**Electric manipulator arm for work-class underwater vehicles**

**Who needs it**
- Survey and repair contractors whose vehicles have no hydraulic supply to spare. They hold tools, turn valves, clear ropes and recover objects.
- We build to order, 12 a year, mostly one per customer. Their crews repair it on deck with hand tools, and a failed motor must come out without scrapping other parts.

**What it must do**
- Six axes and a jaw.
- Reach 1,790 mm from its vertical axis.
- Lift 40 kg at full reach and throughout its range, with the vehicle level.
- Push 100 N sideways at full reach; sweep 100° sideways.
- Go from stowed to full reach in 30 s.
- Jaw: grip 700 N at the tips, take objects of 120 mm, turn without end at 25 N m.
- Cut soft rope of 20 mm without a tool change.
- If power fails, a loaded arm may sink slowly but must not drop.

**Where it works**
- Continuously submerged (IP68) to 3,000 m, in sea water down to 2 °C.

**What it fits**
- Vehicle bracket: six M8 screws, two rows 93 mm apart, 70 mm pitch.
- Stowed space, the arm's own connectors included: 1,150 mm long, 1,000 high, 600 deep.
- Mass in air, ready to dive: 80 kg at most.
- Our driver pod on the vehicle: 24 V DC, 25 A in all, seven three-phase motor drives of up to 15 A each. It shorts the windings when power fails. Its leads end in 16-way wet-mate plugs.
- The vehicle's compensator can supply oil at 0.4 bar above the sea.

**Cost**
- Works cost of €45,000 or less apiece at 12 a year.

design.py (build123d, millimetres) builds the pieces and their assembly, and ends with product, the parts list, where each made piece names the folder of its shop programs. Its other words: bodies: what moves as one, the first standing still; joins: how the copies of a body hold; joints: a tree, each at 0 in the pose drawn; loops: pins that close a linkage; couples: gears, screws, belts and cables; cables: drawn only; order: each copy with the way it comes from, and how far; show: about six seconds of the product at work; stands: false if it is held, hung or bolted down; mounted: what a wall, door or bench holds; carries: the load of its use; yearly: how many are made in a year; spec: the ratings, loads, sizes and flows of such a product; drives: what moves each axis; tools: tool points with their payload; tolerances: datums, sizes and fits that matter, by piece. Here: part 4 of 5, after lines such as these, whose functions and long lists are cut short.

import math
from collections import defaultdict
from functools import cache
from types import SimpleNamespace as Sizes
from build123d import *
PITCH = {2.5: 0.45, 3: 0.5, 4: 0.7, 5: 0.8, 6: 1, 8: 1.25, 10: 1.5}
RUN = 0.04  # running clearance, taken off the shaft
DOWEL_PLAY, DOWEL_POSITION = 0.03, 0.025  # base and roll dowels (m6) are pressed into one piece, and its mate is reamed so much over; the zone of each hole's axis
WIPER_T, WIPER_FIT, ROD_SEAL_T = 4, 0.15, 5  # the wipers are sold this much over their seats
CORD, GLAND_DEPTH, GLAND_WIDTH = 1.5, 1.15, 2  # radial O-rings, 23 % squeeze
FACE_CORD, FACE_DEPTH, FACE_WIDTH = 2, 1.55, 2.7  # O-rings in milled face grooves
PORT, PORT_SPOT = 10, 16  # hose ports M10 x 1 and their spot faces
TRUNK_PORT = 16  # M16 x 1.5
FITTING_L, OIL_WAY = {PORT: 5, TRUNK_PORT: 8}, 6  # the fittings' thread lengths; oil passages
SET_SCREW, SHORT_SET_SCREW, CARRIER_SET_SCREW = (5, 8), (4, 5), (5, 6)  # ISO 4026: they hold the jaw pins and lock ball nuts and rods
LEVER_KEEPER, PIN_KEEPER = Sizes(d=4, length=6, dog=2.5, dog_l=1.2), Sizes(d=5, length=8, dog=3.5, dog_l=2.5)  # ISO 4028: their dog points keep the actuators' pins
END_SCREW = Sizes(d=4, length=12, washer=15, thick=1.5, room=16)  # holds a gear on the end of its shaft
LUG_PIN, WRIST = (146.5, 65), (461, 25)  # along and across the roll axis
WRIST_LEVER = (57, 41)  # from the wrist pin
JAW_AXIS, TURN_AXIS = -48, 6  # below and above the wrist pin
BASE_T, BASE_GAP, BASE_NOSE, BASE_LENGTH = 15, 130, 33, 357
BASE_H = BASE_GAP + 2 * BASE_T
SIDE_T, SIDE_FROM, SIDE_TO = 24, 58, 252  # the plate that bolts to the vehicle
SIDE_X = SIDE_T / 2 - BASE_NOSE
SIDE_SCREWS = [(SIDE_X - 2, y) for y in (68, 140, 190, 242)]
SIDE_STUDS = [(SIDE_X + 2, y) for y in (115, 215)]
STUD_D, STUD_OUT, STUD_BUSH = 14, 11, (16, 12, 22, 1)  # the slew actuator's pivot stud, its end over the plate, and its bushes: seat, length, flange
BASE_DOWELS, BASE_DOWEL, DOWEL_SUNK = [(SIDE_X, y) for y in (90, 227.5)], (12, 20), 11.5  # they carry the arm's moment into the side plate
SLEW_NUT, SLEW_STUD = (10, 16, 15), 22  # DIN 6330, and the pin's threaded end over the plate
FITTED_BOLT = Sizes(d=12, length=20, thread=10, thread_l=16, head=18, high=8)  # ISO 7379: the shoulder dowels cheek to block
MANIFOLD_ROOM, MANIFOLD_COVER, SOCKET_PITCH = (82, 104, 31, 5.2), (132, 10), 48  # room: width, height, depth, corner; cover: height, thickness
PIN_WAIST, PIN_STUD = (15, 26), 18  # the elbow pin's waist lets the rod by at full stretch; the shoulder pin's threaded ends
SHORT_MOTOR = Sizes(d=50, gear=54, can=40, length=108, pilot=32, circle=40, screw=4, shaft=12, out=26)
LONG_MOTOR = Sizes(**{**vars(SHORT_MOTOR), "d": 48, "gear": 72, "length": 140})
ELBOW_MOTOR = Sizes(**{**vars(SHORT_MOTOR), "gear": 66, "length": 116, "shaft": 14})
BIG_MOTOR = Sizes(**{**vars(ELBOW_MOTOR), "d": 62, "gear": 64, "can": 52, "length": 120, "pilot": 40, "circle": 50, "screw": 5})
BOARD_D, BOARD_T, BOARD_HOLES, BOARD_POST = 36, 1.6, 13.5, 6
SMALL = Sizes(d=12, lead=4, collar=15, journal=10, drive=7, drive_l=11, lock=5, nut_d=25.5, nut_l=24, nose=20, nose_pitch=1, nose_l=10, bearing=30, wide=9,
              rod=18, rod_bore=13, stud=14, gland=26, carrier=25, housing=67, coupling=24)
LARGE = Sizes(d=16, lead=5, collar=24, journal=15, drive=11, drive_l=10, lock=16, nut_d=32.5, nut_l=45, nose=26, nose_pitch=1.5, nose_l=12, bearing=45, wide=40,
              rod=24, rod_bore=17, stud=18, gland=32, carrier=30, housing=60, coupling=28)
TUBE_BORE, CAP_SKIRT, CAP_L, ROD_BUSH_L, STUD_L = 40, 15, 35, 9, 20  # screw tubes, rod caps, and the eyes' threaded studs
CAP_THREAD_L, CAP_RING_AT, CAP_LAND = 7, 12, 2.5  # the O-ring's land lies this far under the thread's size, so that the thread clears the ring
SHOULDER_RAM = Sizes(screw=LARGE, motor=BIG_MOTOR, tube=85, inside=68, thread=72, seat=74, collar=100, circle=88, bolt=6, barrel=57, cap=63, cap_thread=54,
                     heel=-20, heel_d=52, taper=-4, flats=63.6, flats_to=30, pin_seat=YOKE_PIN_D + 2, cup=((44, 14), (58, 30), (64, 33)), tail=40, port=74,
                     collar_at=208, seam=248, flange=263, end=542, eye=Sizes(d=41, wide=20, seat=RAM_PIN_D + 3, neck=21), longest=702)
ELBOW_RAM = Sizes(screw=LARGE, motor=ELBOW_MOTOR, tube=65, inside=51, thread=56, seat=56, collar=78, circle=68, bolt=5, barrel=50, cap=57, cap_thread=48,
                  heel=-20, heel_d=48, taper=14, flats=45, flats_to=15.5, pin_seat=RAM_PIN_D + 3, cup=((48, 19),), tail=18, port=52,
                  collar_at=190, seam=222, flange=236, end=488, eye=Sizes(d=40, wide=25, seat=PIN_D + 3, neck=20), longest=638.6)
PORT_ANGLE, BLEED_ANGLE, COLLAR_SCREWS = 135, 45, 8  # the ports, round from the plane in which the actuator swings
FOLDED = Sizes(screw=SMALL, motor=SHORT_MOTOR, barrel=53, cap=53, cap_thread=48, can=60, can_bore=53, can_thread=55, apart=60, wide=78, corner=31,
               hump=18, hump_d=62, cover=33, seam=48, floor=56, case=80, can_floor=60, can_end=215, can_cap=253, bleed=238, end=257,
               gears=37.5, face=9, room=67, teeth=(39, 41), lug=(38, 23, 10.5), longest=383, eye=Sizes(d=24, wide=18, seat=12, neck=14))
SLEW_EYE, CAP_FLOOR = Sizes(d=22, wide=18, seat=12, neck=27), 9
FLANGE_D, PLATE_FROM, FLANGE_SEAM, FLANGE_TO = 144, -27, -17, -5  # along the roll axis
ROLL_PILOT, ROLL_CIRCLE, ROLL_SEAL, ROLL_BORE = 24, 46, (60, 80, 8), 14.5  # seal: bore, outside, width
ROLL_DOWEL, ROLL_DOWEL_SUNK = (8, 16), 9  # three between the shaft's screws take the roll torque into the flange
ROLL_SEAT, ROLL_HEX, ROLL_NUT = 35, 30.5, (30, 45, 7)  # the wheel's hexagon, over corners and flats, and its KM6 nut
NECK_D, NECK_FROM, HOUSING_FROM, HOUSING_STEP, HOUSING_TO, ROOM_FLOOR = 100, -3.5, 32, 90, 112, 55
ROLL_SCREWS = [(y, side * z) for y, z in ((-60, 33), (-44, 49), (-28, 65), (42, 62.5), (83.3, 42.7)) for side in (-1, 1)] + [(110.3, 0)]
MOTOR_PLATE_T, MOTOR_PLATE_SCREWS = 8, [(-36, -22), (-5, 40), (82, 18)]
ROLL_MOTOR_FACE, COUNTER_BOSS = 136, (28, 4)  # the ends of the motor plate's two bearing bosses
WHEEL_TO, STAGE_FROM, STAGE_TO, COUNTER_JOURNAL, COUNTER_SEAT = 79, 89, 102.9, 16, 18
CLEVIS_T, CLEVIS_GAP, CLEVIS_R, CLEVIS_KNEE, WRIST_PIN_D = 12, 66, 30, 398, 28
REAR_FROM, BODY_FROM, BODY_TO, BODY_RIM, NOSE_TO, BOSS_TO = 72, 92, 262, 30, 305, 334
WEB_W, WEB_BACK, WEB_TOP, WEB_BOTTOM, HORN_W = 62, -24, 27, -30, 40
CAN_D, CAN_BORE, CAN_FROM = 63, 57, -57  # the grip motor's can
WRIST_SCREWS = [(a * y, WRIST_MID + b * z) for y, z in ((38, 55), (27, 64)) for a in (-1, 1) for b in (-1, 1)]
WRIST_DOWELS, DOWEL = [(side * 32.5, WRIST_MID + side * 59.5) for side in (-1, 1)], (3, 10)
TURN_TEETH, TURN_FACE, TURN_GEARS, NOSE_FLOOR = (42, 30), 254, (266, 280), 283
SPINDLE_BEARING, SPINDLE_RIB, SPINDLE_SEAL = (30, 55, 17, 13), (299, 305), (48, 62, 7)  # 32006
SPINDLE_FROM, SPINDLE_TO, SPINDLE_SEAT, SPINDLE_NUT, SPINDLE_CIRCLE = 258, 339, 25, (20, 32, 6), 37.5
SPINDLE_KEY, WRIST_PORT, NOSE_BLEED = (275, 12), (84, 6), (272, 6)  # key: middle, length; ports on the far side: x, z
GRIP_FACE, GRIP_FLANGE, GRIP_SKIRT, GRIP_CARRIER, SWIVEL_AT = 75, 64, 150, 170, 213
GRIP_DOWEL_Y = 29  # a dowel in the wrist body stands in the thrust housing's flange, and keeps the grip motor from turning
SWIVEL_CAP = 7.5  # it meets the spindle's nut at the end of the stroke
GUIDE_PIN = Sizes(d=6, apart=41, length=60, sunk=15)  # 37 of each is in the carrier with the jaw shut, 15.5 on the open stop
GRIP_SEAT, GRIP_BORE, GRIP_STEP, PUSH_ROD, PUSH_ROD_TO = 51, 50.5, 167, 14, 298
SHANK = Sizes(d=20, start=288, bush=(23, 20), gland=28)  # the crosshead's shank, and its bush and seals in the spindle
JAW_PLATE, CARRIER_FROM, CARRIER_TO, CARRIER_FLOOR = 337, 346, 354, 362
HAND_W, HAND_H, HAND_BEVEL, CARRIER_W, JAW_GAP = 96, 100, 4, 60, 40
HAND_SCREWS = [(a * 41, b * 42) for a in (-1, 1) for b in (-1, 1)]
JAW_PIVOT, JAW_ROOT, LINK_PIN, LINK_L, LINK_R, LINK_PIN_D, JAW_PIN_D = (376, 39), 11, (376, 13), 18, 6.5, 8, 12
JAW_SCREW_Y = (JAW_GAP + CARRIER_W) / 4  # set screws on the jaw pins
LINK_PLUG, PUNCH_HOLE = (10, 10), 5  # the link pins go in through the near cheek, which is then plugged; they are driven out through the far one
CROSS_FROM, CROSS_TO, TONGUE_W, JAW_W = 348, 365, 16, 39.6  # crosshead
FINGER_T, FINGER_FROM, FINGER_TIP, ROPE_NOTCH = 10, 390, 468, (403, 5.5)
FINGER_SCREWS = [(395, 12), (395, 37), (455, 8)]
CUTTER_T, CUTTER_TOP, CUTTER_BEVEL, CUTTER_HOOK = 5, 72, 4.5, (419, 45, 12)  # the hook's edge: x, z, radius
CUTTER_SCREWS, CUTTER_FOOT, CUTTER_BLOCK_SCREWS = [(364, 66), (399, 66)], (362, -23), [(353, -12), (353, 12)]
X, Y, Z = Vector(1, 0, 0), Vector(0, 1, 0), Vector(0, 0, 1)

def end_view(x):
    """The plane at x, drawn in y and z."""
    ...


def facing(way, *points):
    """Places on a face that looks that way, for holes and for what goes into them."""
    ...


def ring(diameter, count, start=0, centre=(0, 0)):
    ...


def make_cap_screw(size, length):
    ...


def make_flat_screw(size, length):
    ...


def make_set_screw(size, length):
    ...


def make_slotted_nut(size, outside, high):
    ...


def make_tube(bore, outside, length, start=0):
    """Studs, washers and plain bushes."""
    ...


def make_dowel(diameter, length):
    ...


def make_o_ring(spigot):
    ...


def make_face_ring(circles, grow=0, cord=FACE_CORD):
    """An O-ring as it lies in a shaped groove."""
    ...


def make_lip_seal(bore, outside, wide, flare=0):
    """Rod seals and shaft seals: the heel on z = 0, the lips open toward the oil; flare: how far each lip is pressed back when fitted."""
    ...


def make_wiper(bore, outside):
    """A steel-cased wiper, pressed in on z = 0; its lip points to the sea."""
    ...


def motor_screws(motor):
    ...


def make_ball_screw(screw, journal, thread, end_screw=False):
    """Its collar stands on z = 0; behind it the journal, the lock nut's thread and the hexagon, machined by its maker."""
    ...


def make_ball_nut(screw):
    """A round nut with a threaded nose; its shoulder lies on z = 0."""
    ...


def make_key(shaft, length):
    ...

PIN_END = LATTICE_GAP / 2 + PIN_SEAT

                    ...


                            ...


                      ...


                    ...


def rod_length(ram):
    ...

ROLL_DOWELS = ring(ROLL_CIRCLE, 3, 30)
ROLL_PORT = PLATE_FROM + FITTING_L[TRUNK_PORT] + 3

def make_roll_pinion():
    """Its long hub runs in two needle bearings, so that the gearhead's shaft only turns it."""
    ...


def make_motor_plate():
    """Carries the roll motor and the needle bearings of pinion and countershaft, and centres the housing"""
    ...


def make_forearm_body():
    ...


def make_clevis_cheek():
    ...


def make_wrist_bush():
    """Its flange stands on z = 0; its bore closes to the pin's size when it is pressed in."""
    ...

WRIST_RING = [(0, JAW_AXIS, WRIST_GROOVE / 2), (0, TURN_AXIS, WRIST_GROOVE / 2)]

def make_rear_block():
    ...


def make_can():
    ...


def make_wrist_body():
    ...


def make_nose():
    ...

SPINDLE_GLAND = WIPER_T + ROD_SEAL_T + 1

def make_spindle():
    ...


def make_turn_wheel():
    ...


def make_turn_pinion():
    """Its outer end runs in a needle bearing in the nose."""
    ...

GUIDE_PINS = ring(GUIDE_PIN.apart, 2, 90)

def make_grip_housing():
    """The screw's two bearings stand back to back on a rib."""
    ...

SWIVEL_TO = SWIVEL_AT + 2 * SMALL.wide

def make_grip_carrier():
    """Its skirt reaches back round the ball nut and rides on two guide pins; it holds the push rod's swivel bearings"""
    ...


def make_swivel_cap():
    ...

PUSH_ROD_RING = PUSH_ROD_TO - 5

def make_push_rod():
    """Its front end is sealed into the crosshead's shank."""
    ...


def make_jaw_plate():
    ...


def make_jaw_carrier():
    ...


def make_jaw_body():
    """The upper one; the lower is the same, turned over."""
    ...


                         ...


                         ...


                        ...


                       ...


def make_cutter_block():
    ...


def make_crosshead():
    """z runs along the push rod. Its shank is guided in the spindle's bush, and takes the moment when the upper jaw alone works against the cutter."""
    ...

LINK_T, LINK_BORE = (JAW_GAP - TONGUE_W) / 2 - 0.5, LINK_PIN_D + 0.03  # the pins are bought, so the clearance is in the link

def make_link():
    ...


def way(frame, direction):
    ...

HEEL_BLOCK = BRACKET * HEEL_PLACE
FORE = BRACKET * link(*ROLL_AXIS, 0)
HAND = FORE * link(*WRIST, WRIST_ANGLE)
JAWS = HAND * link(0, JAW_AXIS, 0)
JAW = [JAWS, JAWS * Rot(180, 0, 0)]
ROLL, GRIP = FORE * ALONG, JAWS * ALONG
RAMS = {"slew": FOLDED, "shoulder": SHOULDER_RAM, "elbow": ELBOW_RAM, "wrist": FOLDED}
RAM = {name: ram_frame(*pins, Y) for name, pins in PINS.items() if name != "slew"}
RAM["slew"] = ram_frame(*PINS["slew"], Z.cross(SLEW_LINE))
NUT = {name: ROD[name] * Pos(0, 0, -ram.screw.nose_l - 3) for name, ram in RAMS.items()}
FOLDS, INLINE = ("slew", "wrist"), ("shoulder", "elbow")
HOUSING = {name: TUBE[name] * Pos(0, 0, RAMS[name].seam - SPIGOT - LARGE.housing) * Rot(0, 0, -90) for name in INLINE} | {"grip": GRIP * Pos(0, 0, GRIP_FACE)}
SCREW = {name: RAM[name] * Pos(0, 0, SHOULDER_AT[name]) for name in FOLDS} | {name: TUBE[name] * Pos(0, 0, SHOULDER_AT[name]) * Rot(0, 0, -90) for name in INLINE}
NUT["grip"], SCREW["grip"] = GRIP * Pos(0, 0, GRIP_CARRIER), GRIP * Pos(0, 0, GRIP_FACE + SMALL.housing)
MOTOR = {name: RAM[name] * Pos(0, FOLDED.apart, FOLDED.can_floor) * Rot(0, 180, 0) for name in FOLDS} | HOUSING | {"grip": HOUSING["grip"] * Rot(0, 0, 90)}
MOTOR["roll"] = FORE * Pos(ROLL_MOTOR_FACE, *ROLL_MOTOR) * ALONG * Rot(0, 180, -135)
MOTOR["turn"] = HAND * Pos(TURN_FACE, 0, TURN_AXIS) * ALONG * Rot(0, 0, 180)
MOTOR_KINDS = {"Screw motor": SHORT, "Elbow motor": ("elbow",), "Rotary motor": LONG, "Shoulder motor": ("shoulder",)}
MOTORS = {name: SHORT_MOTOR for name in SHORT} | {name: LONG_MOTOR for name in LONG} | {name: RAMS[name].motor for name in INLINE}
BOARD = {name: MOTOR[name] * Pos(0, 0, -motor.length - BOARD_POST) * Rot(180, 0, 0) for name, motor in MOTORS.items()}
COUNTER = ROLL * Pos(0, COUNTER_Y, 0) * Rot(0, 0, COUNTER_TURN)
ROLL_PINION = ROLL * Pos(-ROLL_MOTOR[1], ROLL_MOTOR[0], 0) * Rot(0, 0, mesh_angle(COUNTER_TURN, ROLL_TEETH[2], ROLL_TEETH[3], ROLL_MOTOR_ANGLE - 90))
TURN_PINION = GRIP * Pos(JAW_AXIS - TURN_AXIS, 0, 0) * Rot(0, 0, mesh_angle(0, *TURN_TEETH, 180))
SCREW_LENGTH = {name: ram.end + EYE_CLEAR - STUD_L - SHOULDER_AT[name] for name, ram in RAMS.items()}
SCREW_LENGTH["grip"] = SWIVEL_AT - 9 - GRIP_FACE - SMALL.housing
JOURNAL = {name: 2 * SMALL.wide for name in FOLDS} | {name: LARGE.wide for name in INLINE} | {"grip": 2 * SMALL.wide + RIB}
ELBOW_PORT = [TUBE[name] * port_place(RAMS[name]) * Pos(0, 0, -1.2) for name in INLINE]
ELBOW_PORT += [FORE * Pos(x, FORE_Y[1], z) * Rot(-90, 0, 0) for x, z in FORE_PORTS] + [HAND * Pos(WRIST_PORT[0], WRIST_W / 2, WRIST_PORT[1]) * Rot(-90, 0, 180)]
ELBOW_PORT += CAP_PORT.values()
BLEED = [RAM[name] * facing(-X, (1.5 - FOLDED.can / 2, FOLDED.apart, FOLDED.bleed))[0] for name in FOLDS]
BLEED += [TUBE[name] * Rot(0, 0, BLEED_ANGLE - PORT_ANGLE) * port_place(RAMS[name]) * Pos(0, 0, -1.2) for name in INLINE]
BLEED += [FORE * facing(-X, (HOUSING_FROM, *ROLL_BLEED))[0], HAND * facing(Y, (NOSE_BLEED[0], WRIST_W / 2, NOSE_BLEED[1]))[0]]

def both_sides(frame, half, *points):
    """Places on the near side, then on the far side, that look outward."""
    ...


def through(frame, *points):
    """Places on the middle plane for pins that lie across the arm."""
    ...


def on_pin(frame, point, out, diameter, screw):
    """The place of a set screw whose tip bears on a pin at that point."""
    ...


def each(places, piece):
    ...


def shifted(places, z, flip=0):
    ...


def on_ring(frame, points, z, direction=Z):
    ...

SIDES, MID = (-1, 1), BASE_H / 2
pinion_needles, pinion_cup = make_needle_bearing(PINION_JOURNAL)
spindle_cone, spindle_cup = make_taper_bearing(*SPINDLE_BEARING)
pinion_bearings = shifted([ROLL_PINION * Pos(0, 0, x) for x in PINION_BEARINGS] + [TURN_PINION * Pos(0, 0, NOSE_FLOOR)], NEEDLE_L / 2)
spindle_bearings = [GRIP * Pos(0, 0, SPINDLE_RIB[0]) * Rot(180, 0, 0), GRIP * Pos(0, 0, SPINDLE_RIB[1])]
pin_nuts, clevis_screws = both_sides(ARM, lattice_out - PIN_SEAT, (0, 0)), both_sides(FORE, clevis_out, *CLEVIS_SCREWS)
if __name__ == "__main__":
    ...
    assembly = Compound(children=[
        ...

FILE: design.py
        *each(pinion_bearings, pinion_cup),  # Pinion bearing cup
        ROLL_PINION * make_roll_pinion(),  # Roll pinion-1
        FORE * make_motor_plate(),  # Motor plate-1

        *each([FORE * p for p in facing(-X, *[(HOUSING_TO - MOTOR_PLATE_T, y, z) for y, z in MOTOR_PLATE_SCREWS])], make_flat_screw(6, 20)),  # Motor plate screw
        *each(on_ring(MOTOR["roll"], motor_screws(LONG_MOTOR), ROLL_MOTOR_FACE - HOUSING_TO + MOTOR_PLATE_T), make_flat_screw(4, 40)),  # Roll motor screw
        *each(on_ring(MOTOR["turn"], motor_screws(LONG_MOTOR), BODY_TO - TURN_FACE) + on_ring(GRIP, motor_screws(SHORT_MOTOR), SWIVEL_TO + SWIVEL_CAP), make_flat_screw(4, 16)),  # Face screw
        FORE * make_forearm_body(),  # Forearm body-1
        through(FORE, LUG_PIN)[0] * make_lug_pin(),  # Lug pin-1
        *each([FORE * Pos(0, s * (CLEVIS_GAP + CLEVIS_T) / 2, 0) for s in SIDES], make_clevis_cheek()),  # Clevis cheek
        *each(clevis_screws, make_tube(8.4, 16, 1.6)),  # Clevis washer
        *each(shifted(clevis_screws, 1.6), make_cap_screw(8, 30)),  # Clevis screw
        *each([p * Rot(180, 0, 0) for p in both_sides(FORE, CLEVIS_GAP / 2, WRIST)], make_wrist_bush()),  # Wrist bush
        through(FORE, WRIST)[0] * make_wrist_pin(),  # Wrist pin-1
        HAND * facing(-X, (WEB_BACK, 0, 0))[0] * make_set_screw(8, 10),  # Wrist pin screw-1
        HAND * make_rear_block(),  # Wrist rear block-1
        through(HAND, WRIST_LEVER)[0] * make_wrist_lever_pin(),  # Wrist lever pin-1
        GRIP * make_can(),  # Can-1
        GRIP * Pos(0, 0, REAR_FROM + 3) * make_o_ring(CAN_D),  # Can ring-1
        HAND * make_wrist_body(),  # Wrist body-1
        *each([HAND * p for out, x in ((-X, BODY_FROM), (X, BODY_TO)) for p in shifted(facing(out, *[(x, y, z) for y, z in WRIST_DOWELS]), -DOWEL[1] / 2 - 1)]
              + [HAND * p for p in shifted(facing(-X, (BODY_FROM, GRIP_DOWEL_Y, JAW_AXIS)), -DOWEL[1] / 2 - 1)], make_dowel(*DOWEL)),  # Wrist dowel
        *each([HAND * end_view(x).location for x in (BODY_FROM + FACE_DEPTH - FACE_CORD / 2, BODY_TO - FACE_DEPTH + FACE_CORD / 2)], make_face_ring(WRIST_RING)),  # Wrist body ring
        *each([HAND * p for p in facing(-X, *[(REAR_FROM, y, z) for y, z in WRIST_SCREWS])], make_cap_screw(6, 35)),  # Rear block screw
        HAND * make_nose(),  # Wrist nose-1
        *each([HAND * p for p in facing(X, *[(NOSE_TO, y, z) for y, z in WRIST_SCREWS])], make_cap_screw(6, 55)),  # Nose screw
        *each(spindle_bearings, spindle_cone),  # Spindle bearing cone
        *each(spindle_bearings, spindle_cup),  # Spindle bearing cup
        GRIP * Pos(0, 0, BOSS_TO - 1) * Rot(180, 0, 0) * make_lip_seal(*SPINDLE_SEAL, flare=0.7),  # Spindle seal-1
        GRIP * make_spindle(),  # Spindle-1
        GRIP * Pos(0, 0, SPINDLE_KEY[0]) * make_key(SPINDLE_SEAT, SPINDLE_KEY[1]),  # Spindle key-1
        GRIP * make_turn_wheel(),  # Turn wheel-1
        GRIP * Pos(0, 0, TURN_GEARS[0] - SPINDLE_NUT[2]) * make_slotted_nut(*SPINDLE_NUT),  # Spindle nut-1
        TURN_PINION * make_turn_pinion(),  # Turn pinion-1
        HOUSING["grip"] * make_grip_housing(),  # Grip thrust housing-1
        *each(on_ring(SCREW["grip"], GUIDE_PINS, -GUIDE_PIN.sunk), make_dowel(GUIDE_PIN.d, GUIDE_PIN.length)),  # Guide pin
        SCREW["grip"] * make_ball_screw(SMALL, JOURNAL["grip"], SCREW_LENGTH["grip"]),  # Grip ball screw-1
        NUT["grip"] * make_ball_nut(SMALL),  # Grip ball nut-1
        GRIP * make_grip_carrier(),  # Grip carrier-1
        on_pin(NUT["grip"], (0, 0, SMALL.nose_l / 2), X, SMALL.nose, SET_SCREW) * make_set_screw(*SET_SCREW),  # Grip set screw-1
        GRIP * Pos(0, 0, SWIVEL_TO) * make_swivel_cap(),  # Swivel cap-1
        GRIP * make_push_rod(),  # Push rod-1
        GRIP * Pos(0, 0, PUSH_ROD_RING) * make_o_ring(PUSH_ROD),  # Push rod ring-1
        GRIP * Pos(0, 0, SPINDLE_TO - SPINDLE_GLAND - SHANK.bush[1]) * make_tube(SHANK.d, *SHANK.bush),  # Push rod bush-1
        GRIP * Pos(0, 0, SPINDLE_TO - WIPER_T) * Rot(180, 0, 0) * make_lip_seal(SHANK.d, SHANK.gland, ROD_SEAL_T),  # Push rod seal-1
        GRIP * Pos(0, 0, SPINDLE_TO - WIPER_T) * make_wiper(SHANK.d, SHANK.gland),  # Push rod wiper-1
        JAWS * make_jaw_plate(),  # Jaw plate-1
        *each(on_ring(GRIP, ring(SPINDLE_CIRCLE, 6), CARRIER_FROM), make_flat_screw(5, 16)),  # Jaw plate screw
        JAWS * make_jaw_carrier(),  # Jaw carrier-1
        *each([JAWS * p for p in facing(X, *[(CARRIER_TO, y, z) for y, z in HAND_SCREWS])], make_cap_screw(6, 16)),  # Carrier screw
        GRIP * make_crosshead(),  # Crosshead-1
        GRIP * Pos(0, 0, CROSS_TO) * make_cap_screw(6, 80),  # Crosshead screw-1
        *each([j * Pos(LINK_PIN[0] - LINK_L / 2, s * (TONGUE_W + LINK_T + 0.4) / 2, LINK_PIN[1]) * Rot(90, 0, 0) for j in JAW for s in SIDES], make_link()),  # Link
        *each([through(j, (x, LINK_PIN[1]))[0] * Pos(0, 0, -17.5) for x in (LINK_PIN[0] - LINK_L, LINK_PIN[0]) for j in JAW], make_dowel(LINK_PIN_D, 35)),  # Link pin
        *each([JAWS * p for p in facing(-Y, *[(LINK_PIN[0], -CARRIER_W / 2, s * LINK_PIN[1]) for s in SIDES])], make_set_screw(*LINK_PLUG)),  # Link plug
        *each(JAW, make_jaw_body()),  # Jaw body
        *each([p for j in JAW for p in both_sides(j, JAW_W / 2 - 0.5, JAW_PIVOT)], make_tube(JAW_PIN_D + RUN, JAW_PIN_D + 2, 15, -15)),  # Jaw bush
        *each([through(j, JAW_PIVOT)[0] for j in JAW], make_jaw_pin()),  # Jaw pin
        *each([on_pin(JAWS, (JAW_PIVOT[0], JAW_SCREW_Y, s * JAW_PIVOT[1]), Z * s, JAW_PIN_D, SHORT_SET_SCREW) for s in (1, -1)], make_set_screw(*SHORT_SET_SCREW)),  # Jaw set screw
        *each(JAW, make_inner_finger()),  # Inner finger
        *each(JAW, make_outer_finger()),  # Outer finger
        *each([p for j in JAW for p in both_sides(j, JAW_W / 2 + FINGER_T, *FINGER_SCREWS)], make_flat_screw(4, 20)),  # Finger screw
        JAWS * make_cutter_block(),  # Cutter block-1
        *each([JAWS * Pos(x, y, CUTTER_TOP - 7) for x, y in CUTTER_BLOCK_SCREWS], make_cap_screw(5, 25)),  # Cutter block screw
        JAWS * make_near_cutter(),  # Near cutter-1
        JAWS * make_far_cutter(),  # Far cutter-1
        *each(both_sides(JAWS, CARRIER_W / 2 + CUTTER_T, *CUTTER_SCREWS, CUTTER_FOOT), make_cap_screw(4, 12)),  # Cutter screw
    ])

# ================================================================ pieces
ALUMINIUM = "aluminium 6061-T6"
BLACK, RED = (ALUMINIUM, "#1b1c1f anodised aluminium"), (ALUMINIUM, "#c4122f anodised aluminium")
STAINLESS = ("stainless steel 316", "stainless steel")
# All steel in the sea is 316, but for the two blades. These pieces are cut from strain-hardened bar of it, ASTM A276 condition S, which yields at 515 MPa; it is never heated.
STRAIN_HARDENED = "Pivot stud, Slew lever pin, Yoke pin, Cross pin, Low pin, Elbow pin, Top pin, Heel pin, Lug pin, Wrist lever pin, Shoulder eye, Elbow eye, Elbow rod, Crosshead"
BLADE = ("stainless steel 420", "stainless steel")  # an edge must be hard: 50 HRC, sealed from the sea by 40 um of electroless nickel; a wear part, on three screws
BRONZE = ("phosphor bronze", "bronze")
GEAR_STEEL, STEEL, ACETAL = ("case-hardening steel 16MnCr5", "steel"), ("alloy steel 42CrMo4", "steel"), ("acetal (POM)", "black plastic")
MADE = {
    BLACK: "Bottom plate, Top plate, Side plate, Post, Manifold, Manifold cover, Lower pivot block, Upper pivot block, Yoke cheek, Spacer, Slew gear cover, Wrist gear cover, Gear case, Screw barrel, "
           "Motor barrel, Motor cap, Barrel cap, Shoulder tail, Shoulder motor tube, Shoulder thrust housing, Shoulder screw tube, Shoulder cap, Elbow tail, Elbow motor tube, "
           "Elbow thrust housing, Elbow screw tube, Elbow cap, Elbow cheek, Far elbow cheek, Heel block, Bracket plate, Roll flange, Roll housing, Motor plate, Clevis cheek, Wrist rear block, Can, Wrist nose, "
           "Grip thrust housing, Jaw plate, Jaw carrier, Jaw body, Cutter block",
    RED: "Lattice plate, Forearm body, Wrist body",
    STAINLESS: "Slew pin, Pin washer, Short rod, Slew eye, Wrist eye, Shoulder rod, Roll shaft, Wrist pin, Spindle, Swivel cap, Push rod, "
               "Jaw pin, Inner finger, Outer finger, " + STRAIN_HARDENED,
    BLADE: "Near cutter, Far cutter",
    BRONZE: "Small carrier, Large carrier, Small rod bush, Wrist rod bush, Large rod bush, Grip carrier, Wrist bush, Link",
    GEAR_STEEL: "Motor gear, Screw gear, Roll wheel, Countershaft, Counter wheel, Roll pinion, Turn wheel, Turn pinion",
    STEEL: "Small coupling, Large coupling",
    ACETAL: "Short sleeve, Long sleeve, Top sleeve",
    ("FR4", "green"): "Hall board",
}


def thread(male, d, pitch, start, end, x=0, y=0):
    return {"male": male, "d": d, "pitch": pitch, "from": [x, y, start], "to": [x, y, end]}


def plug_thread(male, d, at, direction):
    return thread(male, d, 1.5, at + direction * (10.5 if male else 8), at + direction * (19 if male else 20))


def nose_thread(ram):
    return thread(True, ram.cap_thread, 1, ram.end - CAP_L + 1.5, ram.end - CAP_L + CAP_THREAD_L + 1)


def rod_threads(ram):
    return [thread(True, ram.screw.rod, 1, 0, ram.screw.carrier - ram.screw.nose_l - 1.5), thread(False, ram.screw.stud, 1, rod_length(ram) - STUD_L - 2, rod_length(ram))]


def carrier_threads(screw):
    return [thread(False, screw.nose, screw.nose_pitch, 0, screw.nose_l), thread(False, screw.rod, 1, screw.nose_l + 2.5, screw.carrier)]


def eye_thread(screw, eye):
    return [thread(True, screw.stud, 1, -eye.neck - STUD_L, -eye.neck - 2)]


THREADS = {
    "Screw barrel": [nose_thread(FOLDED)], "Barrel cap": [thread(False, FOLDED.cap_thread, 1, 0, CAP_THREAD_L)], "Short rod": rod_threads(FOLDED),
    "Motor barrel": [plug_thread(False, FOLDED.can_thread, FOLDED.can_end, -1)], "Motor cap": [plug_thread(True, FOLDED.can_thread, FOLDED.can_end, -1)],
    "Slew eye": eye_thread(SMALL, SLEW_EYE), "Wrist eye": eye_thread(SMALL, FOLDED.eye), "Small carrier": carrier_threads(SMALL), "Large carrier": carrier_threads(LARGE),
    "Roll shaft": [thread(True, ROLL_NUT[0], 1.5, WHEEL_TO + 0.5, WHEEL_TO + 8.5), thread(False, TRUNK_PORT, 1.5, PLATE_FROM, ROLL_PORT)],
    "Spindle": [thread(True, SPINDLE_NUT[0], 1, SPINDLE_FROM, TURN_GEARS[0] - 0.5)], "Push rod": [thread(True, SMALL.journal, 1, SWIVEL_AT - 7, SWIVEL_AT)],
    "Post": [thread(False, 8, PITCH[8], z, z + 16) for z in (0, BASE_GAP - 16)], "Pivot stud": [thread(True, 8, PITCH[8], BASE_H, BASE_H + STUD_OUT)],
    "Side plate": [thread(False, 8, PITCH[8], z, z + 16, x, y) for x, y in SIDE_SCREWS + SIDE_STUDS for z in (BASE_T, BASE_H - BASE_T - 16)],
    "Slew pin": [thread(True, SLEW_NUT[0], PITCH[SLEW_NUT[0]], BASE_H, BASE_H + SLEW_STUD)],
    "Cross pin": [thread(True, 10, PITCH[10], side * (PIN_END + 3), side * (PIN_END + PIN_STUD)) for side in (-1, 1)],
    "Grip carrier": [thread(False, SMALL.nose, SMALL.nose_pitch, GRIP_CARRIER, GRIP_CARRIER + SMALL.nose_l + 2)],
}
for title, ram in (("Shoulder", SHOULDER_RAM), ("Elbow", ELBOW_RAM)):
    THREADS |= {f"{title} tail": [plug_thread(True, ram.thread, ram.tail, 1)], f"{title} motor tube": [plug_thread(False, ram.thread, ram.tail, 1)],
                f"{title} screw tube": [nose_thread(ram)], f"{title} cap": [thread(False, ram.cap_thread, 1, 0, CAP_THREAD_L)],
                f"{title} rod": rod_threads(ram), f"{title} eye": eye_thread(ram.screw, ram.eye)}
PIECES = {name: {"folder": name.lower().replace(" ", "_"), "material": material, "finish": finish, **({"threads": THREADS[name]} if name in THREADS else {})}
          for (material, finish), names in MADE.items() for name in names.split(", ")}


def dowelled(face, diameter, points, levels, pilot=None):
    """The tolerances of a dowel pattern, each hole named by a point on its wall. The datums are the joint's face and its pilot, or else two dowels."""
    walls = [[x + diameter / 2, y, z] for z in levels for x, y in points]
    return {"datums": [face, pilot] if pilot else [face, *walls[:2]],
            "features": [{"at": wall, "size": "H7", "position": DOWEL_POSITION} for wall in walls]}


SIDE_MIDDLE, GAUGED = (SIDE_X, (SIDE_FROM + SIDE_TO) / 2), 4  # dowel holes and pilots are gauged this far from the joint's face
TOLERANCES = {
    "Side plate": dowelled([*SIDE_MIDDLE, BASE_T], BASE_DOWEL[0], BASE_DOWELS, [BASE_T + GAUGED, BASE_H - BASE_T - GAUGED]),
    "Bottom plate": dowelled([*SIDE_MIDDLE, BASE_T], BASE_DOWEL[0] + DOWEL_PLAY, BASE_DOWELS, [BASE_T - GAUGED]),
    "Top plate": dowelled([*SIDE_MIDDLE, -BASE_T], BASE_DOWEL[0] + DOWEL_PLAY, BASE_DOWELS, [GAUGED - BASE_T]),
}
for name, side, hole, pilot in (("Roll flange", -1, ROLL_DOWEL[0] + DOWEL_PLAY, ROLL_PILOT), ("Roll shaft", 1, ROLL_DOWEL[0], ROLL_PILOT - RUN)):
    TOLERANCES[name] = dowelled([-ROLL_CIRCLE / 2, 0, FLANGE_TO], hole, [(-z, y) for y, z in ROLL_DOWELS], [FLANGE_TO + side * GAUGED], [pilot / 2, 0, FLANGE_TO - GAUGED])


def buy(names, what, material="stainless steel 316", finish="stainless steel", **more):
    for name in names.split(", "):
        PIECES[name] = {"bought": what, "material": material, "finish": finish, **more}


# Screws are A4-80, the crosshead's A4-100. Every screw, plug, lock nut, cap and eye goes in with thread locker.
for names, what in {
    "Base screw, Flange screw": "ISO4762 M8x20", "Long flange screw": "ISO4762 M8x25", "Clevis screw": "ISO4762 M8x30", "Pin screw": "ISO4762 M10x25",
    "Carrier screw": "ISO4762 M6x16", "Spacer screw": "ISO4762 M6x20", "Shoulder collar screw": "ISO4762 M6x25", "Crosshead screw": "ISO4762 M6x80", "Cover screw": "ISO4762 M6x30",
    "Roll housing screw, Rear block screw": "ISO4762 M6x35", "Manifold screw": "ISO4762 M6x45", "Nose screw": "ISO4762 M6x55", "Elbow collar screw, Cutter block screw": "ISO4762 M5x25",
    "Manifold cover screw": "ISO4762 M5x20", "Shoulder motor screw": "ISO4762 M5x40", "Cutter screw": "ISO4762 M4x12", "Barrel screw": "ISO4762 M4x16", "Motor screw": "ISO4762 M4x40",
    "Board screw": "ISO4762 M2.5x5", "Cheek screw": "ISO10642 M8x30", "Bracket screw": "ISO10642 M8x25", "Roll shaft screw": "ISO10642 M8x20", "Motor plate screw": "ISO10642 M6x20",
    "Jaw plate screw": "ISO10642 M5x16", "Face screw": "ISO10642 M4x16", "Finger screw": "ISO10642 M4x20", "Roll motor screw": "ISO10642 M4x40", "Link plug": "ISO4026 M10x10",
    "Wrist pin screw": "ISO4026 M8x10", "Grip set screw": "ISO4026 M5x8", "Carrier set screw": "ISO4026 M5x6", "Jaw set screw": "ISO4026 M4x5",
    "Base stud": "ROD M8x40", "Base washer, Clevis washer": "ISO7089 M8", "Base nut": "ISO4032 M8", "Slew washer": "ISO7089 M10", "Cross pin washer": "small washer ISO 7092 M10",
    "Cross pin nut": "ISO4032 M10", "Small lock nut": "ISO4035 M10x1", "Wrist dowel": "ISO2338 3x10", "Base dowel": "parallel pin 12 m6 x 20, ground from strain-hardened 316 bar", "Link pin": "ISO2338 8x35",
    "Heel dowel": "ISO2338 16x26", "Roll dowel": "ISO2338 8x16",
}.items():
    buy(names, what)
for name, keeper in {"Lever set screw": LEVER_KEEPER, "Pin set screw, Tail lock screw": PIN_KEEPER}.items():
    buy(name, f"dog point set screw ISO 4028 M{keeper.d} x {keeper.length}", threads=[thread(True, keeper.d, PITCH[keeper.d], 0, keeper.dog_l - keeper.length)])
buy("Slew nut", "tall hexagon nut DIN 6330 M10", threads=[thread(False, SLEW_NUT[0], PITCH[SLEW_NUT[0]], 0, SLEW_NUT[2])])
buy("Yoke screw", "shoulder screw ISO 7379 12 x 20, M10", threads=[thread(True, FITTED_BOLT.thread, PITCH[FITTED_BOLT.thread], -FITTED_BOLT.length, -FITTED_BOLT.length - FITTED_BOLT.thread_l)])
buy("End screw", "socket screw M4 x 12 with captive washer 15 x 1.5", "steel", "blackened steel", threads=[thread(True, END_SCREW.d, PITCH[END_SCREW.d], 0, END_SCREW.thick - END_SCREW.length)])
for name, size in {"Roll stop pin": "8 m6 x 20", "Guide pin": "6 m6 x 60"}.items():
    buy(name, f"hardened dowel pin {size}, steel, ISO 8734", "bearing steel 100Cr6", "ground steel")
buy("Counter washer", "hardened thrust washer 16 x 24 x 1", "bearing steel 100Cr6", "ground steel")
buy("Hall plug", "JST GH 5-way keyed socket BM05B-GHS-TBT with its crimped plug", "PBT", "white plastic")
buy("Phase plug", "keyed 3-way crimp plug, 15 A, for the gear motor's phase socket", "PBT", "black plastic")
for name, what in {"Slew bush": "flanged plain bush 25 x 28 x 21.5", "Pivot bush": "flanged plain bush 20 x 23 x 11.5", "Shoulder tail bush, Stud bush": "flanged plain bush 14 x 16 x 12",
                   "Lug bush": "flanged plain bush 10 x 12 x 17", "Small eye bush": "plain bush 10 x 12 x 15", "Jaw bush": "plain bush 12 x 14 x 15", "Push rod bush": "plain bush 20 x 23 x 20",
                   "Shoulder eye bush, Elbow tail bush": "plain bush 25 x 28 x 20", "Elbow eye bush": "plain bush 20 x 23 x 25"}.items():
    buy(name, what + ", bronze backed, PTFE lined", "bronze", "#6b5a3c plastic")
for name, spigot in {"Small cap ring": FOLDED.cap_thread - CAP_LAND, "Large cap ring": SHOULDER_RAM.cap_thread - CAP_LAND, "Screw barrel ring": FOLDED.barrel, "Motor barrel ring": FOLDED.can,
                     "Motor cap ring": FOLDED.can_thread + 1, "Shoulder tail ring": SHOULDER_RAM.thread + 1, "Elbow tail ring": ELBOW_RAM.thread + 1,
                     "Shoulder collar ring": SHOULDER_RAM.seat, "Elbow collar ring": ELBOW_RAM.seat, "Can ring": CAN_D, "Push rod ring": PUSH_ROD}.items():
    buy(name, f"ORING {int(spigot - 2 * GLAND_DEPTH)}x{CORD}", "rubber NBR", "black rubber")  # stretched into its groove
for name, what in {"Gear case ring": "O-ring 109 x 1.5, NBR", "Roll housing ring": "O-ring 137 x 2, NBR", "Wrist body ring": "O-ring 108 x 2, NBR", "Manifold ring": "O-ring 118 x 2, NBR",
                   "Roll seal": "rotary shaft seal 60 x 80 x 8, DIN 3760 AS with dirt lip, NBR, stainless spring",
                   "Spindle seal": "rotary shaft seal 48 x 62 x 7, DIN 3760 AS with dirt lip, NBR, stainless spring"}.items():
    buy(name, what, "rubber NBR", "black rubber")
for seal, wiper, size in (("Small rod seal", "Small wiper", "18 x 26"), ("Large rod seal", "Large wiper", "24 x 32"), ("Push rod seal", "Push rod wiper", "20 x 28")):
    buy(seal, f"hydraulic rod seal {size} x {ROD_SEAL_T}, polyurethane u-cup, 400 bar", "polyurethane 93 shore a", "blue")
    buy(wiper, f"rod wiper {size} x {WIPER_T}, polyurethane lip in a stainless case", "polyurethane 93 shore a", "black rubber")
for inner, outer, what, grams in (("Small bearing inner", "Small bearing outer", "angular contact ball bearing 7200 B, 10 x 30 x 9, ground for mounting in pairs", (8, 22)),
                                  ("Large bearing inner", "Large bearing outer", "needle and axial roller bearing ZARN 1545, 15 x 45 x 40, 24.9 kN dynamic, 53 kN static each way", (130, 210)),
                                  ("Counter bearing needles", "Counter bearing cup", "drawn cup needle bearing HK1612, 16 x 22 x 12", (5.4, 6.6)),
                                  ("Pinion bearing needles", "Pinion bearing cup", "drawn cup needle bearing HK2012, 20 x 26 x 12", (6.3, 7.7)),
                                  ("Roll bearing cone", "Roll bearing cup", "taper roller bearing 32008, 40 x 68 x 19", (181, 89)),
                                  ("Spindle bearing cone", "Spindle bearing cup", "taper roller bearing 32006, 30 x 55 x 17", (113, 57))):
    buy(inner, what, "bearing steel 100Cr6", "ground steel", grams=grams[0])
    buy(outer, what, "bearing steel 100Cr6", "ground steel", grams=grams[1])
for name, motor, what, grams in (("Screw motor", SHORT_MOTOR, "brushless planetary gear motor 50 mm, 24 V 130 W, 26:1, 150 rpm, 6.5 N m, Hall sensors, for running in oil", 1050),
                                 ("Elbow motor", ELBOW_MOTOR, "brushless planetary gear motor 50 mm, 24 V 130 W, 104:1, 38 rpm, 25 N m, Hall sensors, for running in oil", 1200),
                                 ("Rotary motor", LONG_MOTOR, "brushless planetary gear motor 48 mm, 24 V 200 W, 81:1, 59 rpm, 25 N m, Hall sensors, for running in oil", 1450),
                                 ("Shoulder motor", BIG_MOTOR, "brushless planetary gear motor 62 mm, 24 V 200 W, 47:1, 85 rpm, 16 N m, Hall sensors, for running in oil", 2000)):
    holes = [thread(False, motor.screw, PITCH[motor.screw], 0, -12, x, y) for x, y in motor_screws(motor)]
    holes += [thread(False, 2.5, PITCH[2.5], -motor.length - BOARD_POST, -motor.length, side * BOARD_HOLES) for side in (-1, 1)]
    buy(name, what, "steel", "dark grey steel", grams=grams, threads=holes)
    buy(name + " shaft", what, "steel", "bright steel", grams=50, threads=[thread(False, END_SCREW.d, PITCH[END_SCREW.d], motor.out, motor.out - END_SCREW.length)])
for title, name, screw in (("Short", "slew", SMALL), ("Grip", "grip", SMALL), ("Elbow", "elbow", LARGE), ("Shoulder", "shoulder", LARGE)):
    rating = "7.9 kN dynamic, 16 kN static" if screw is SMALL else "six circuits, 19 kN dynamic, 44 kN static"
    what = f"ball screw {screw.d} x {screw.lead} with threaded-nose nut, thread {SCREW_LENGTH[name]:g} long, {rating}"
    end = -JOURNAL[name] - screw.lock - 2
    tapped_end = [thread(False, END_SCREW.d, PITCH[END_SCREW.d], end - screw.drive_l, end - screw.drive_l + END_SCREW.length)] * (name in FOLDS)
    buy(title + " ball screw", what, "bearing steel", "bright steel", threads=[thread(True, screw.journal, 1, end, 2 - JOURNAL[name]), *tapped_end])
    buy(title + " ball nut", what, "bearing steel", "grey steel", threads=[thread(True, screw.nose, screw.nose_pitch, 0, screw.nose_l)])
for name, (size, _, high), pitch, what in (("Roll nut", ROLL_NUT, 1.5, "KM6"), ("Spindle nut", SPINDLE_NUT, 1, "KM4")):
    buy(name, f"self-locking slotted nut DIN 981 {what}", "steel", "bright steel", threads=[thread(False, size, pitch, 0, high)])
buy("Large lock nut", "precision lock nut ZMA 15/33, M15 x 1, 16 high, with locking pegs, 100 kN ultimate axial load", "steel", "blackened steel", threads=[thread(False, LARGE.journal, 1, 0, LARGE.lock)])
for name, size in {"Counter key": "6 x 6 x 18", "Spindle key": "5 x 5 x 12"}.items():
    buy(name, f"round-ended key {size} to DIN 6885", "steel C45", "bright steel")
for name, what, size, pitch in (("Hose tail", "push-on hose fitting M10x1, hose 8 mm, with union nut", PORT, 1), ("Hose elbow", "swept swivel hose elbow fitting M10x1, hose 8 mm, with union nut", PORT, 1),
                                ("Trunk tail", "push-on hose fitting M16x1.5, hose 10 mm, with union nut", TRUNK_PORT, 1.5), ("Bleed plug", "screw plug M10x1", PORT, 1),
                                ("Trunk elbow", "swept swivel hose elbow fitting M16x1.5, hose 10 mm, with union nut", TRUNK_PORT, 1.5)):
    buy(name, what + ", captive seal", threads=[thread(True, size, pitch, 0, -FITTING_L[size])])
buy("Bulkhead socket", "wet-mate subsea bulkhead connector, 16 way, keyed, 15 A a contact, M20x1.5, with pigtails", grams=300, threads=[thread(True, 20, 1.5, 0, -MANIFOLD_COVER[1])])
buy("Oil coupling", "self-sealing quick coupling nipple M24x1.5", threads=[thread(True, 24, 1.5, 0, -8)])

# ================================================================ bodies, joins and order of assembly
BODIES, JOINS = defaultdict(list, base=[]), []


def one(name, k=1):
    return f"{name}-{k}"


def some(name, count, batch=1):
    """That batch of count copies."""
    return [one(name, (batch - 1) * count + k + 1) for k in range(count)]


def put(body, copies, direction=None, travel=60, press=None, path=None):
    """One step of the assembly; it also enters the copies in their body, and their press fit."""
    copies = [copies] if isinstance(copies, str) else copies
    for copy, owner in zip(copies, body if isinstance(body, tuple) else [body] * len(copies)):
        if owner:
            BODIES[owner].append(copy)
    if press:
        JOINS.extend([copy, press, "press"] for copy in copies)
    move = {"path": [list(v) for v in path]} if path else {"from": list(direction), "travel": travel} if direction else {}
    return {"put": copies, **move}


def group(name, steps):
    return {"group": name, "steps": steps}


def bearing(kind, k, turning, still, housing, direction, travel=60):
    inner, outer = (one(f"{kind} bearing {ring_name}", k) for ring_name in {"Small": ("inner", "outer"), "Counter": ("needles", "cup"), "Pinion": ("needles", "cup")}.get(kind, ("cone", "cup")))
    JOINS.append([outer, housing, "press"])
    return put((turning, still), [inner, outer], direction, travel)


def motor_copies(name):
    title, k = next((title, names.index(name) + 1) for title, names in MOTOR_KINDS.items() if name in names)
    return [one(title, k), one(title + " shaft", k)]

def motor_group(name, still, turning):
    k, back, copies = list(MOTORS).index(name) + 1, way(BOARD[name], Z), motor_copies(name)
    JOINS.extend([plug, one("Hall board", k), "solder"] for plug in some("Hall plug", 2, k))
    return group(name + " motor", [put((still, turning), copies), put(still, one("Phase plug", k), way(MOTOR[name], Y), 25, press=copies[0]), put(still, one("Hall board", k), back, 20),
                                   put(still, some("Board screw", 2, k), back, 20), put(still, some("Hall plug", 2, k), back, 20)])


def screw_copies(name):
    title, k = ("Short", FOLDS.index(name) + 1) if name in FOLDS else (name.title(), 1)
    return [one(title + " ball screw", k), one(title + " ball nut", k)]


def grip_steps():
    """Bearings, screw, coupling and motor on the grip's thrust housing."""
    out, turning, housing = way(SCREW["grip"], Z), "grip screw", one("Grip thrust housing")
    return [put("wrist", housing), bearing("Small", 5, turning, "wrist", housing, out, 30), bearing("Small", 6, turning, "wrist", housing, -out, 90),
            put((turning, "grip nut"), screw_copies("grip"), out, 90), put(turning, one("Small lock nut", 3), -out, 70), put(turning, one("Small coupling"), -out, 60),
            motor_group("grip", "wrist", turning), put(None, "@grip motor", -out, 40), put("wrist", some("Motor screw", 4, 2), out, 100)]


def lock_step(name):
    return put(name + " rod", some("Carrier set screw", 2, list(RAMS).index(name) + 1), way(NUT[name], X), 20)


def cap_steps(name, size, k, cap, cap_ring, guide, eye, bush, across):
    still, rod, out = name + " actuator", name + " rod", way(RAM[name], Z)
    return [put(still, cap_ring, out, 80),
            group(name + " cap", [put(still, cap), put(still, one(size + " rod seal", k), -out, 40), put(still, guide, -out, 40, press=cap), put(still, one(size + " wiper", k), out, 15, press=cap)]),
            put(None, f"@{name} cap", out, 100),
            group(name + " eye", [put(rod, eye), put(rod, bush, across, 30, press=eye)]), put(None, f"@{name} eye", out, 30)]


def inline_actuator(name):
    title, still, rod, turning, out = name.title(), name + " actuator", name + " rod", name + " screw", way(RAM[name], Z)
    k, tail = INLINE.index(name) + 1, one(title + " tail")
    return group(still, [
        put(still, one(title + " thrust housing")), motor_group(name, still, turning), put(None, f"@{name} motor", -out, 40),
        put(still, some("Shoulder motor screw" if name == "shoulder" else "Motor screw", 4), out, 100),
        group(turning, [put((turning, rod), screw_copies(name)), put((turning, still), [one("Large bearing inner", k), one("Large bearing outer", k)], -out, 70),
                        put(turning, one("Large lock nut", k), -out, 30), put(turning, one("Large coupling", k), -out, 30)]),
        put(None, "@" + turning, out, 70),
        put(rod, one("Large carrier", k), out, 300), put(rod, one(title + " rod"), out, 300), lock_step(name), put(still, one(title + " motor tube"), -out, 260),
        group(name + " tail", [put(still, tail), put(still, one(title + " tail ring"), out, 30), *sides(still, title + " tail bush", travel=30, press=(tail, tail))]),
        put(None, f"@{name} tail", -out, 50), put(still, one("Tail lock screw", k), way(BLEED[1 + k], Z), 15),
        group(name + " screw tube", [put(still, one(title + " screw tube")), put(still, one(title + " collar ring"), -out, 20)]), put(None, f"@{name} screw tube", out, 340),
        put(still, some(title + " collar screw", COLLAR_SCREWS), out, 40),
        *cap_steps(name, "Large", k, one(title + " cap"), one("Large cap ring") if name == "shoulder" else one("Small cap ring", 3), one("Large rod bush", k),
                   one(title + " eye"), one(title + " eye bush"), Y),
        put(still, one("Hose elbow", k), way(ELBOW_PORT[k - 1], Z), 15), put(still, one("Bleed plug", 2 + k), way(BLEED[1 + k], Z), 15)])


def folded_actuator(name):
    k, still, rod, screw, motor, out = FOLDS.index(name) + 1, name + " actuator", name + " rod", name + " screw", name + " motor", way(RAM[name], Z)
    barrel, cover, pin = one("Screw barrel", k), one(name.title() + " gear cover"), Z if name == "slew" else Y
    lug, bushes = way(RAM[name], X if name == "slew" else Y), some("Stud bush" if name == "slew" else "Lug bush", 2)
    return group(still, [
        put(still, barrel), bearing("Small", 2 * k - 1, screw, still, barrel, -out, 40), bearing("Small", 2 * k, screw, still, barrel, -out, 30),
        group(name + " screw", [put((screw, rod), screw_copies(name)), put(rod, one("Small carrier", k), out, 150), put(rod, one("Short rod", k), out, 150), lock_step(name)]),
        put(None, f"@{name} screw", out, 230), put(screw, one("Small lock nut", k), -out, 40), put(still, one("Screw barrel ring", k), -out, 60),
        put(still, one("Gear case", k), -out, 60), put(still, some("Barrel screw", 4, 2 * k - 1), -out, 30),
        group(name + " motor barrel", [put(still, one("Motor barrel", k)), put(still, one("Motor barrel ring", k), -out, 30)]), put(None, f"@{name} motor barrel", out, 220),
        motor_group(name, still, motor), put(None, f"@{name} motor", out, 240), put(still, some("Barrel screw", 4, 2 * k), -out, 30),
        put(screw, one("Screw gear", k), -out, 30), put(screw, one("End screw", 4 + k), -out, 20), put(motor, one("Motor gear", k), -out, 30), put(motor, one("End screw", k), -out, 20),
        put(still, one("Gear case ring", k), -out, 30),
        group(name + " cover", [put(still, cover), *[put(still, b, lug * s, 20, press=cover) for b, s in zip(bushes, (-1, 1))]]),
        put(None, f"@{name} cover", -out, 30), put(still, some("Cover screw", 4, k), -out, 50),
        group(name + " motor cap", [put(still, one("Motor cap", k)), put(still, one("Motor cap ring", k), -out, 30)]), put(None, f"@{name} motor cap", out, 80),
        *cap_steps(name, "Small", k, one("Barrel cap", k), one("Small cap ring", k), one("Small rod bush" if name == "slew" else "Wrist rod bush"),
                   one(name.title() + " eye"), one("Small eye bush", k), pin),
        put(still, one("Hose elbow", 5 + k), out, 15), put(still, one("Bleed plug", k), way(BLEED[k - 1], Z), 15)])


def sides(body, name, count=1, first=1, travel=40, press=None):
    """Two steps: that many copies from the near side, then from the far side."""
    return [put(body, some(name, count, first + k), Y * side, travel, press=press and press[k]) for k, side in enumerate((-1, 1))]


def finger_group(k):
    body, jaw, near = ("upper jaw", "lower jaw")[k - 1], one("Jaw body", k), way(JAW[k - 1], -Y)
    return group(body, [put(body, jaw), put(body, one("Jaw bush", 2 * k - 1), near, 30, press=jaw), put(body, one("Jaw bush", 2 * k), -near, 30, press=jaw),
                        put(body, one("Inner finger", k), near, 20), put(body, some("Finger screw", 3, 2 * k - 1), near, 30),
                        put(body, one("Outer finger", k), -near, 20), put(body, some("Finger screw", 3, 2 * k), -near, 30)])


ROLLS, REACH, OVER, OUTWARD = way(FORE, X), way(HAND, X), way(HAND, Z), way(FORE, Z)
ORDER = [
    folded_actuator("slew"), folded_actuator("wrist"), inline_actuator("shoulder"), inline_actuator("elbow"),
    group("arm", [
        # yoke
        group("upper block", [put("yoke", one("Upper pivot block")), put("yoke", one("Slew bush", 2), Z, 30, press=one("Upper pivot block"))]),
        put("yoke", one("Lower pivot block")), put("yoke", one("Slew bush"), -Z, 30, press=one("Lower pivot block")), put(None, "@upper block", Z, 80),
        *[group(f"yoke cheek {k}", [put("yoke", one("Yoke cheek", k)), put("yoke", one("Pivot bush", k), Y * side, 20, press=one("Yoke cheek", k))]) for k, side in ((1, -1), (2, 1))],
        put(None, "@yoke cheek 2", path=[Y * 0.5, X * 200]), put("yoke", some("Cheek screw", 2, 2), Y, 40),
        put(None, "@yoke cheek 1", -Y), put("yoke", some("Yoke screw", 2), -Y, 40), put("yoke", some("Cheek screw", 2), -Y, 40),
        put(None, "@shoulder actuator", Z, 100), put("yoke", one("Yoke pin"), -Y, 100), put("yoke", some("Pin set screw", 2), -X, 25),
        # upper arm and elbow bracket
        put("upper arm", one("Cross pin"), -Y, 130), *sides("upper arm", "Short sleeve", travel=20), put("upper arm", one("Top pin"), -Y, 120), *sides("upper arm", "Top sleeve", travel=70),
        put("upper arm", one("Lattice plate", 2), Y), put("upper arm", [one("Low pin"), one("Elbow pin")], -Y, 130), put("upper arm", some("Spacer", 3), -Y, 130),
        put("upper arm", one("Long sleeve", 2), -Y, 130),
        *[group(f"elbow cheek {k}", [put("bracket", one(cheek)), put("bracket", one("Pivot bush", 2 + k), Y * side, 20, press=one(cheek))])
          for k, side, cheek in ((1, -1, "Elbow cheek"), (2, 1, "Far elbow cheek"))],
        group("heel", [put("bracket", one("Heel block")), *sides("bracket", "Heel dowel", 2, travel=25, press=[one("Heel block")] * 2),
                       put(None, "@elbow actuator", -way(HEEL_BLOCK, Z), 80), put("bracket", one("Heel pin"), -Y, 110)]),
        put(None, "@elbow cheek 2", -Y, 130), put(None, "@heel", -Y, 130), put("upper arm", one("Long sleeve"), -Y), put(None, "@elbow cheek 1", -Y),
        put("upper arm", one("Lattice plate"), -Y), *sides("upper arm", "Pin washer"), *sides("upper arm", "Pin screw", 2), *sides("upper arm", "Pin screw", 1, 5),
        *sides("upper arm", "Cross pin washer", travel=20), *sides("upper arm", "Cross pin nut", travel=20),
        *sides("upper arm", "Spacer screw", 3), put("bracket", one("Bracket plate"), ROLLS, 30), put("bracket", some("Bracket screw", 6), ROLLS, 40)]),
    # base
    group("side plate", [put("base", one("Side plate")), *[put("base", some("Base dowel", 2, k), Z * side, 20, press=one("Side plate")) for k, side in ((1, -1), (2, 1))]]),
    put("base", one("Bottom plate")), put(None, "@side plate", Z), put("base", some("Post", 2), Z), put("base", some("Base screw", 6), -Z, 30),
    put(None, "@slew actuator", Z, 200), put(None, "@arm", -Y, 300),
    put("yoke", one("Slew lever pin"), Z, 90), put("yoke", some("Lever set screw", 2), X, 15), put("yoke", some("Yoke screw", 2, 2), path=[Y * 100, X * 150]),
    put("base", one("Top plate"), path=[Z * 10, -X * 150]), put("base", [one("Base screw", k) for k in range(7, 11)], Z, 30),
    put("base", one("Pivot stud"), -Z, 180), put("base", some("Base stud", 4), Z, 45), put("base", some("Base washer", 5), Z, 20), put("base", some("Base nut", 5), Z, 20),
    put("base", one("Slew pin"), -Z, 170), put("base", one("Slew washer"), Z, 30), put("base", one("Slew nut"), Z, 30),
    put("base", one("Manifold"), Y), put("base", some("Manifold screw", 4), Y, 50), put("base", one("Oil coupling"), X, 20), put("base", one("Manifold ring"), Y, 10),
    group("manifold cover", [put("base", one("Manifold cover")), put("base", some("Bulkhead socket", 4), Y, 20)]),
    put(None, "@manifold cover", Y, 30), put("base", some("Manifold cover screw", 6), Y, 60),
    put("base", some("Hose tail", 3) + [one("Trunk tail")], Z, 15),
    # forearm with the roll drive
    group("forearm", [
        put("forearm", one("Roll housing")), bearing("Roll", 1, "bracket", "forearm", one("Roll housing"), -ROLLS, 40), bearing("Roll", 2, "bracket", "forearm", one("Roll housing"), ROLLS, 90),
        put("forearm", one("Roll seal"), -ROLLS, 20, press=one("Roll housing")), put("forearm", one("Bleed plug", 5), -ROLLS, 20),
        bearing("Counter", 1, "countershaft", "forearm", one("Roll housing"), ROLLS, 80), put("countershaft", one("Counter washer"), ROLLS, 70),
        group("roll wheel", [put("bracket", one("Roll wheel")), put("bracket", one("Roll stop pin"), -ROLLS, 20)]),
        group("roll shaft", [put("bracket", one("Roll shaft")), put("bracket", some("Roll dowel", 3), -ROLLS, 20, press=one("Roll shaft"))]),
        put(None, "@roll shaft", -ROLLS, 100), put(None, "@roll wheel", ROLLS, 70), put("bracket", one("Roll nut"), ROLLS, 40),
        group("countershaft", [put("countershaft", one("Countershaft")), put("countershaft", one("Counter key"), way(COUNTER, X), 15, press=one("Countershaft")),
                               put("countershaft", one("Counter wheel"), ROLLS, 40), put("countershaft", one("Counter washer", 2), ROLLS, 20)]),
        put(None, "@countershaft", ROLLS, 80), put("forearm", one("Roll housing ring"), ROLLS, 10),
        group("forearm body", [
            group("roll drive", [put("forearm", one("Motor plate")), bearing("Counter", 2, "countershaft", "forearm", one("Motor plate"), -ROLLS, 20),
                                 *[bearing("Pinion", k, "roll motor", "forearm", one("Motor plate"), ROLLS * side, 30) for k, side in ((1, -1), (2, 1))],
                                 motor_group("roll", "forearm", "roll motor"), put(None, "@roll motor", ROLLS, 40), put("forearm", some("Roll motor screw", 4), -ROLLS, 50),
                                 put("roll motor", one("Roll pinion"), -ROLLS, 50), put("roll motor", one("End screw", 3), -ROLLS, 40)]),
            put("forearm", one("Forearm body")), put(None, "@roll drive", -ROLLS, 200), put("forearm", some("Motor plate screw", 3), -ROLLS, 30),
            put("forearm", [one("Hose elbow", 3), one("Hose elbow", 4)], Y, 15)]),
        put(None, "@forearm body", ROLLS, 40), put("forearm", some("Roll housing screw", len(ROLL_SCREWS)), -ROLLS, 130),
        put("bracket", one("Roll flange"), -ROLLS, 30), put("bracket", some("Roll shaft screw", 6), -ROLLS, 30)]),
    put(None, "@forearm", ROLLS, 30), put("bracket", some("Flange screw", 4) + [one("Long flange screw")], -ROLLS, 30), put("bracket", one("Trunk elbow"), -ROLLS, 20),
    # wrist with both drives
    group("wrist", [
        put("wrist", one("Wrist body")), *[put("wrist", some("Wrist dowel", 2, k), REACH * side, 15, press=one("Wrist body")) for k, side in ((1, -1), (2, 1))],
        put("wrist", one("Wrist dowel", 5), -REACH, 15, press=one("Wrist body")),
        motor_group("turn", "wrist", "turn motor"), put(None, "@turn motor", -REACH, 200), put("wrist", some("Face screw", 4), REACH, 30),
        put("turn motor", one("Turn pinion"), REACH, 30), put("turn motor", one("End screw", 4), REACH, 30),
        group("grip drive", [
            *grip_steps(), put("wrist", some("Guide pin", 2), REACH, 30, press=one("Grip thrust housing")),
            put("grip nut", one("Grip carrier"), REACH, 70), put("grip nut", one("Grip set screw"), -OVER, 25),
            group("push rod", [put("push rod", one("Push rod")), put("grip nut", one("Swivel cap"), -REACH, 40), bearing("Small", 7, "push rod", "grip nut", one("Grip carrier"), -REACH, 30),
                               bearing("Small", 8, "push rod", "grip nut", one("Grip carrier"), -REACH, 30), put("push rod", one("Small lock nut", 4), -REACH, 20),
                               put("push rod", one("Push rod ring"), REACH, 15)]),
            put(None, "@push rod", REACH, 40), put("grip nut", some("Face screw", 4, 2), REACH, 30)]),
        put(None, "@grip drive", -REACH, 280), put("wrist", one("Wrist body ring"), -REACH, 160), put("wrist", one("Wrist body ring", 2), REACH, 100),
        group("rear block", [put("wrist", one("Wrist rear block")), group("can", [put("wrist", one("Can")), put("wrist", one("Can ring"), -REACH, 140)]), put(None, "@can", REACH, 160),
                             put("wrist", one("Hose elbow", 5), Y, 15)]),
        put(None, "@rear block", -REACH, 150), put("wrist", some("Rear block screw", 8), -REACH, 40),
        group("nose", [
            put("wrist", one("Wrist nose")), bearing("Spindle", 1, "hand", "wrist", one("Wrist nose"), -REACH, 50), bearing("Spindle", 2, "hand", "wrist", one("Wrist nose"), REACH, 40),
            put("wrist", one("Spindle seal"), REACH, 20, press=one("Wrist nose")), put("wrist", one("Bleed plug", 6), Y, 15),
            bearing("Pinion", 3, "turn motor", "wrist", one("Wrist nose"), -REACH, 40),
            group("spindle", [put("hand", one("Spindle")), put("hand", one("Spindle key"), -OVER, 15, press=one("Spindle")), put("hand", one("Push rod bush"), REACH, 30, press=one("Spindle")),
                              put("hand", one("Push rod seal"), REACH, 15), put("hand", one("Push rod wiper"), REACH, 15, press=one("Spindle"))]),
            put(None, "@spindle", REACH, 90), put("hand", one("Turn wheel"), -REACH, 40), put("hand", one("Spindle nut"), -REACH, 20)]),
        put(None, "@nose", REACH, 110), put("wrist", some("Nose screw", 8), REACH, 60),
        # gripper
        put("hand", one("Jaw plate"), REACH, 30), put("hand", some("Jaw plate screw", 6), REACH, 30), put("hand", one("Jaw carrier"), REACH, 30), put("hand", some("Carrier screw", 4), REACH, 50),
        group("crosshead", [put("push rod", one("Crosshead")), put("push rod", some("Link pin", 2), Y, 40, press=one("Crosshead")),
                            put(("upper link", "lower link"), [one("Link", 1), one("Link", 4)], -Y, 20), put(("upper link", "lower link"), [one("Link", 2), one("Link", 3)], Y, 20)]),
        put(None, "@crosshead", REACH, 110), put("push rod", one("Crosshead screw"), REACH, 110),
        finger_group(1), put(None, "@upper jaw", REACH, 60), finger_group(2), put(None, "@lower jaw", path=[-OVER * 14, REACH * 150]),
        put("upper jaw", one("Link pin", 3), -Y, 60, press=one("Jaw body")), put("lower jaw", one("Link pin", 4), -Y, 60, press=one("Jaw body", 2)),
        put("hand", some("Link plug", 2), -Y, 20), put("hand", one("Near cutter"), path=[REACH * 8, -Y * 30]), put("hand", one("Far cutter"), path=[REACH * 8, Y * 30]),
        *[put("hand", one("Cutter screw", k), Y * side, 20) for k, side in ((3, -1), (6, 1))],
        put("hand", some("Jaw pin", 2), -Y, 80), put("hand", one("Jaw set screw"), OVER, 30), put("hand", one("Jaw set screw", 2), -OVER, 15),
        put("hand", one("Cutter block"), OVER, 30), put("hand", some("Cutter block screw", 2), OVER, 40),
        *[put("hand", [one("Cutter screw", k), one("Cutter screw", k + 1)], Y * side, 20) for k, side in ((1, -1), (4, 1))]]),
    *[group(f"clevis cheek {k}", [put("forearm", one("Clevis cheek", k)), put("forearm", one("Wrist bush", k), -Y * side, 20, press=one("Clevis cheek", k))]) for k, side in ((1, -1), (2, 1))],
    put(None, "@clevis cheek 1", -Y), put(None, "@clevis cheek 2", Y), *sides("forearm", "Clevis washer", 4, travel=10), *sides("forearm", "Clevis screw", 4),
    put(None, "@wrist actuator", OUTWARD, 100), put("forearm", one("Lug pin"), -Y, 100), put("forearm", some("Pin set screw", 2, 2), OUTWARD, 20),
    put(None, "@wrist", REACH, 140), put("wrist", one("Wrist pin"), Y, 100), put("wrist", one("Wrist pin screw"), -REACH, 80),
    put("wrist", one("Wrist lever pin"), Y, 60), *[put("wrist", one("Lever set screw", k), path=[OVER * 10, Y * side * 60]) for k, side in ((3, -1), (4, 1))],
]
JOINS.append([one("Roll stop pin"), one("Roll wheel"), "glue"])
JOINS += [[plug, one("Jaw carrier"), "glue"] for plug in some("Link plug", 2)]  # set flush with medium thread locker
# Each keeper is run down into its groove, backed off an eighth of a turn and left in thread locker.
JOINS += [[screw, piece, "glue"] for screw, piece in zip(some("Lever set screw", 4) + some("Pin set screw", 4), [
    one("Lower pivot block"), one("Upper pivot block"), *[one("Wrist rear block")] * 2, *some("Yoke cheek", 2), *[one("Forearm body")] * 2])]
JOINS += [[one("Tail lock screw", k + 1), one(name.title() + " motor tube"), "glue"] for k, name in enumerate(INLINE)]  # in thread sealant, which keeps the oil in


# ================================================================ joints and drives
def hinge(name, on, moves, at, axis, span=None):
    return {"name": name, "type": "hinge", "on": on, "moves": moves, "at": list(at), "axis": list(axis), **({"range": list(span)} if span else {})}


def slide(name, on, moves, at, axis, span):
    return {**hinge(name, on, moves, at, axis, span), "type": "slide"}


def geared(follows, drive, ratio, follower, driver, **more):
    return {"follows": follows, "drive": drive, "ratio": ratio, "between": [follower, driver], **more}


# Links and actuators swing as their loops make them; their ranges are those swings, rounded outward, and have no stops
JAW_STROKE = 21.1
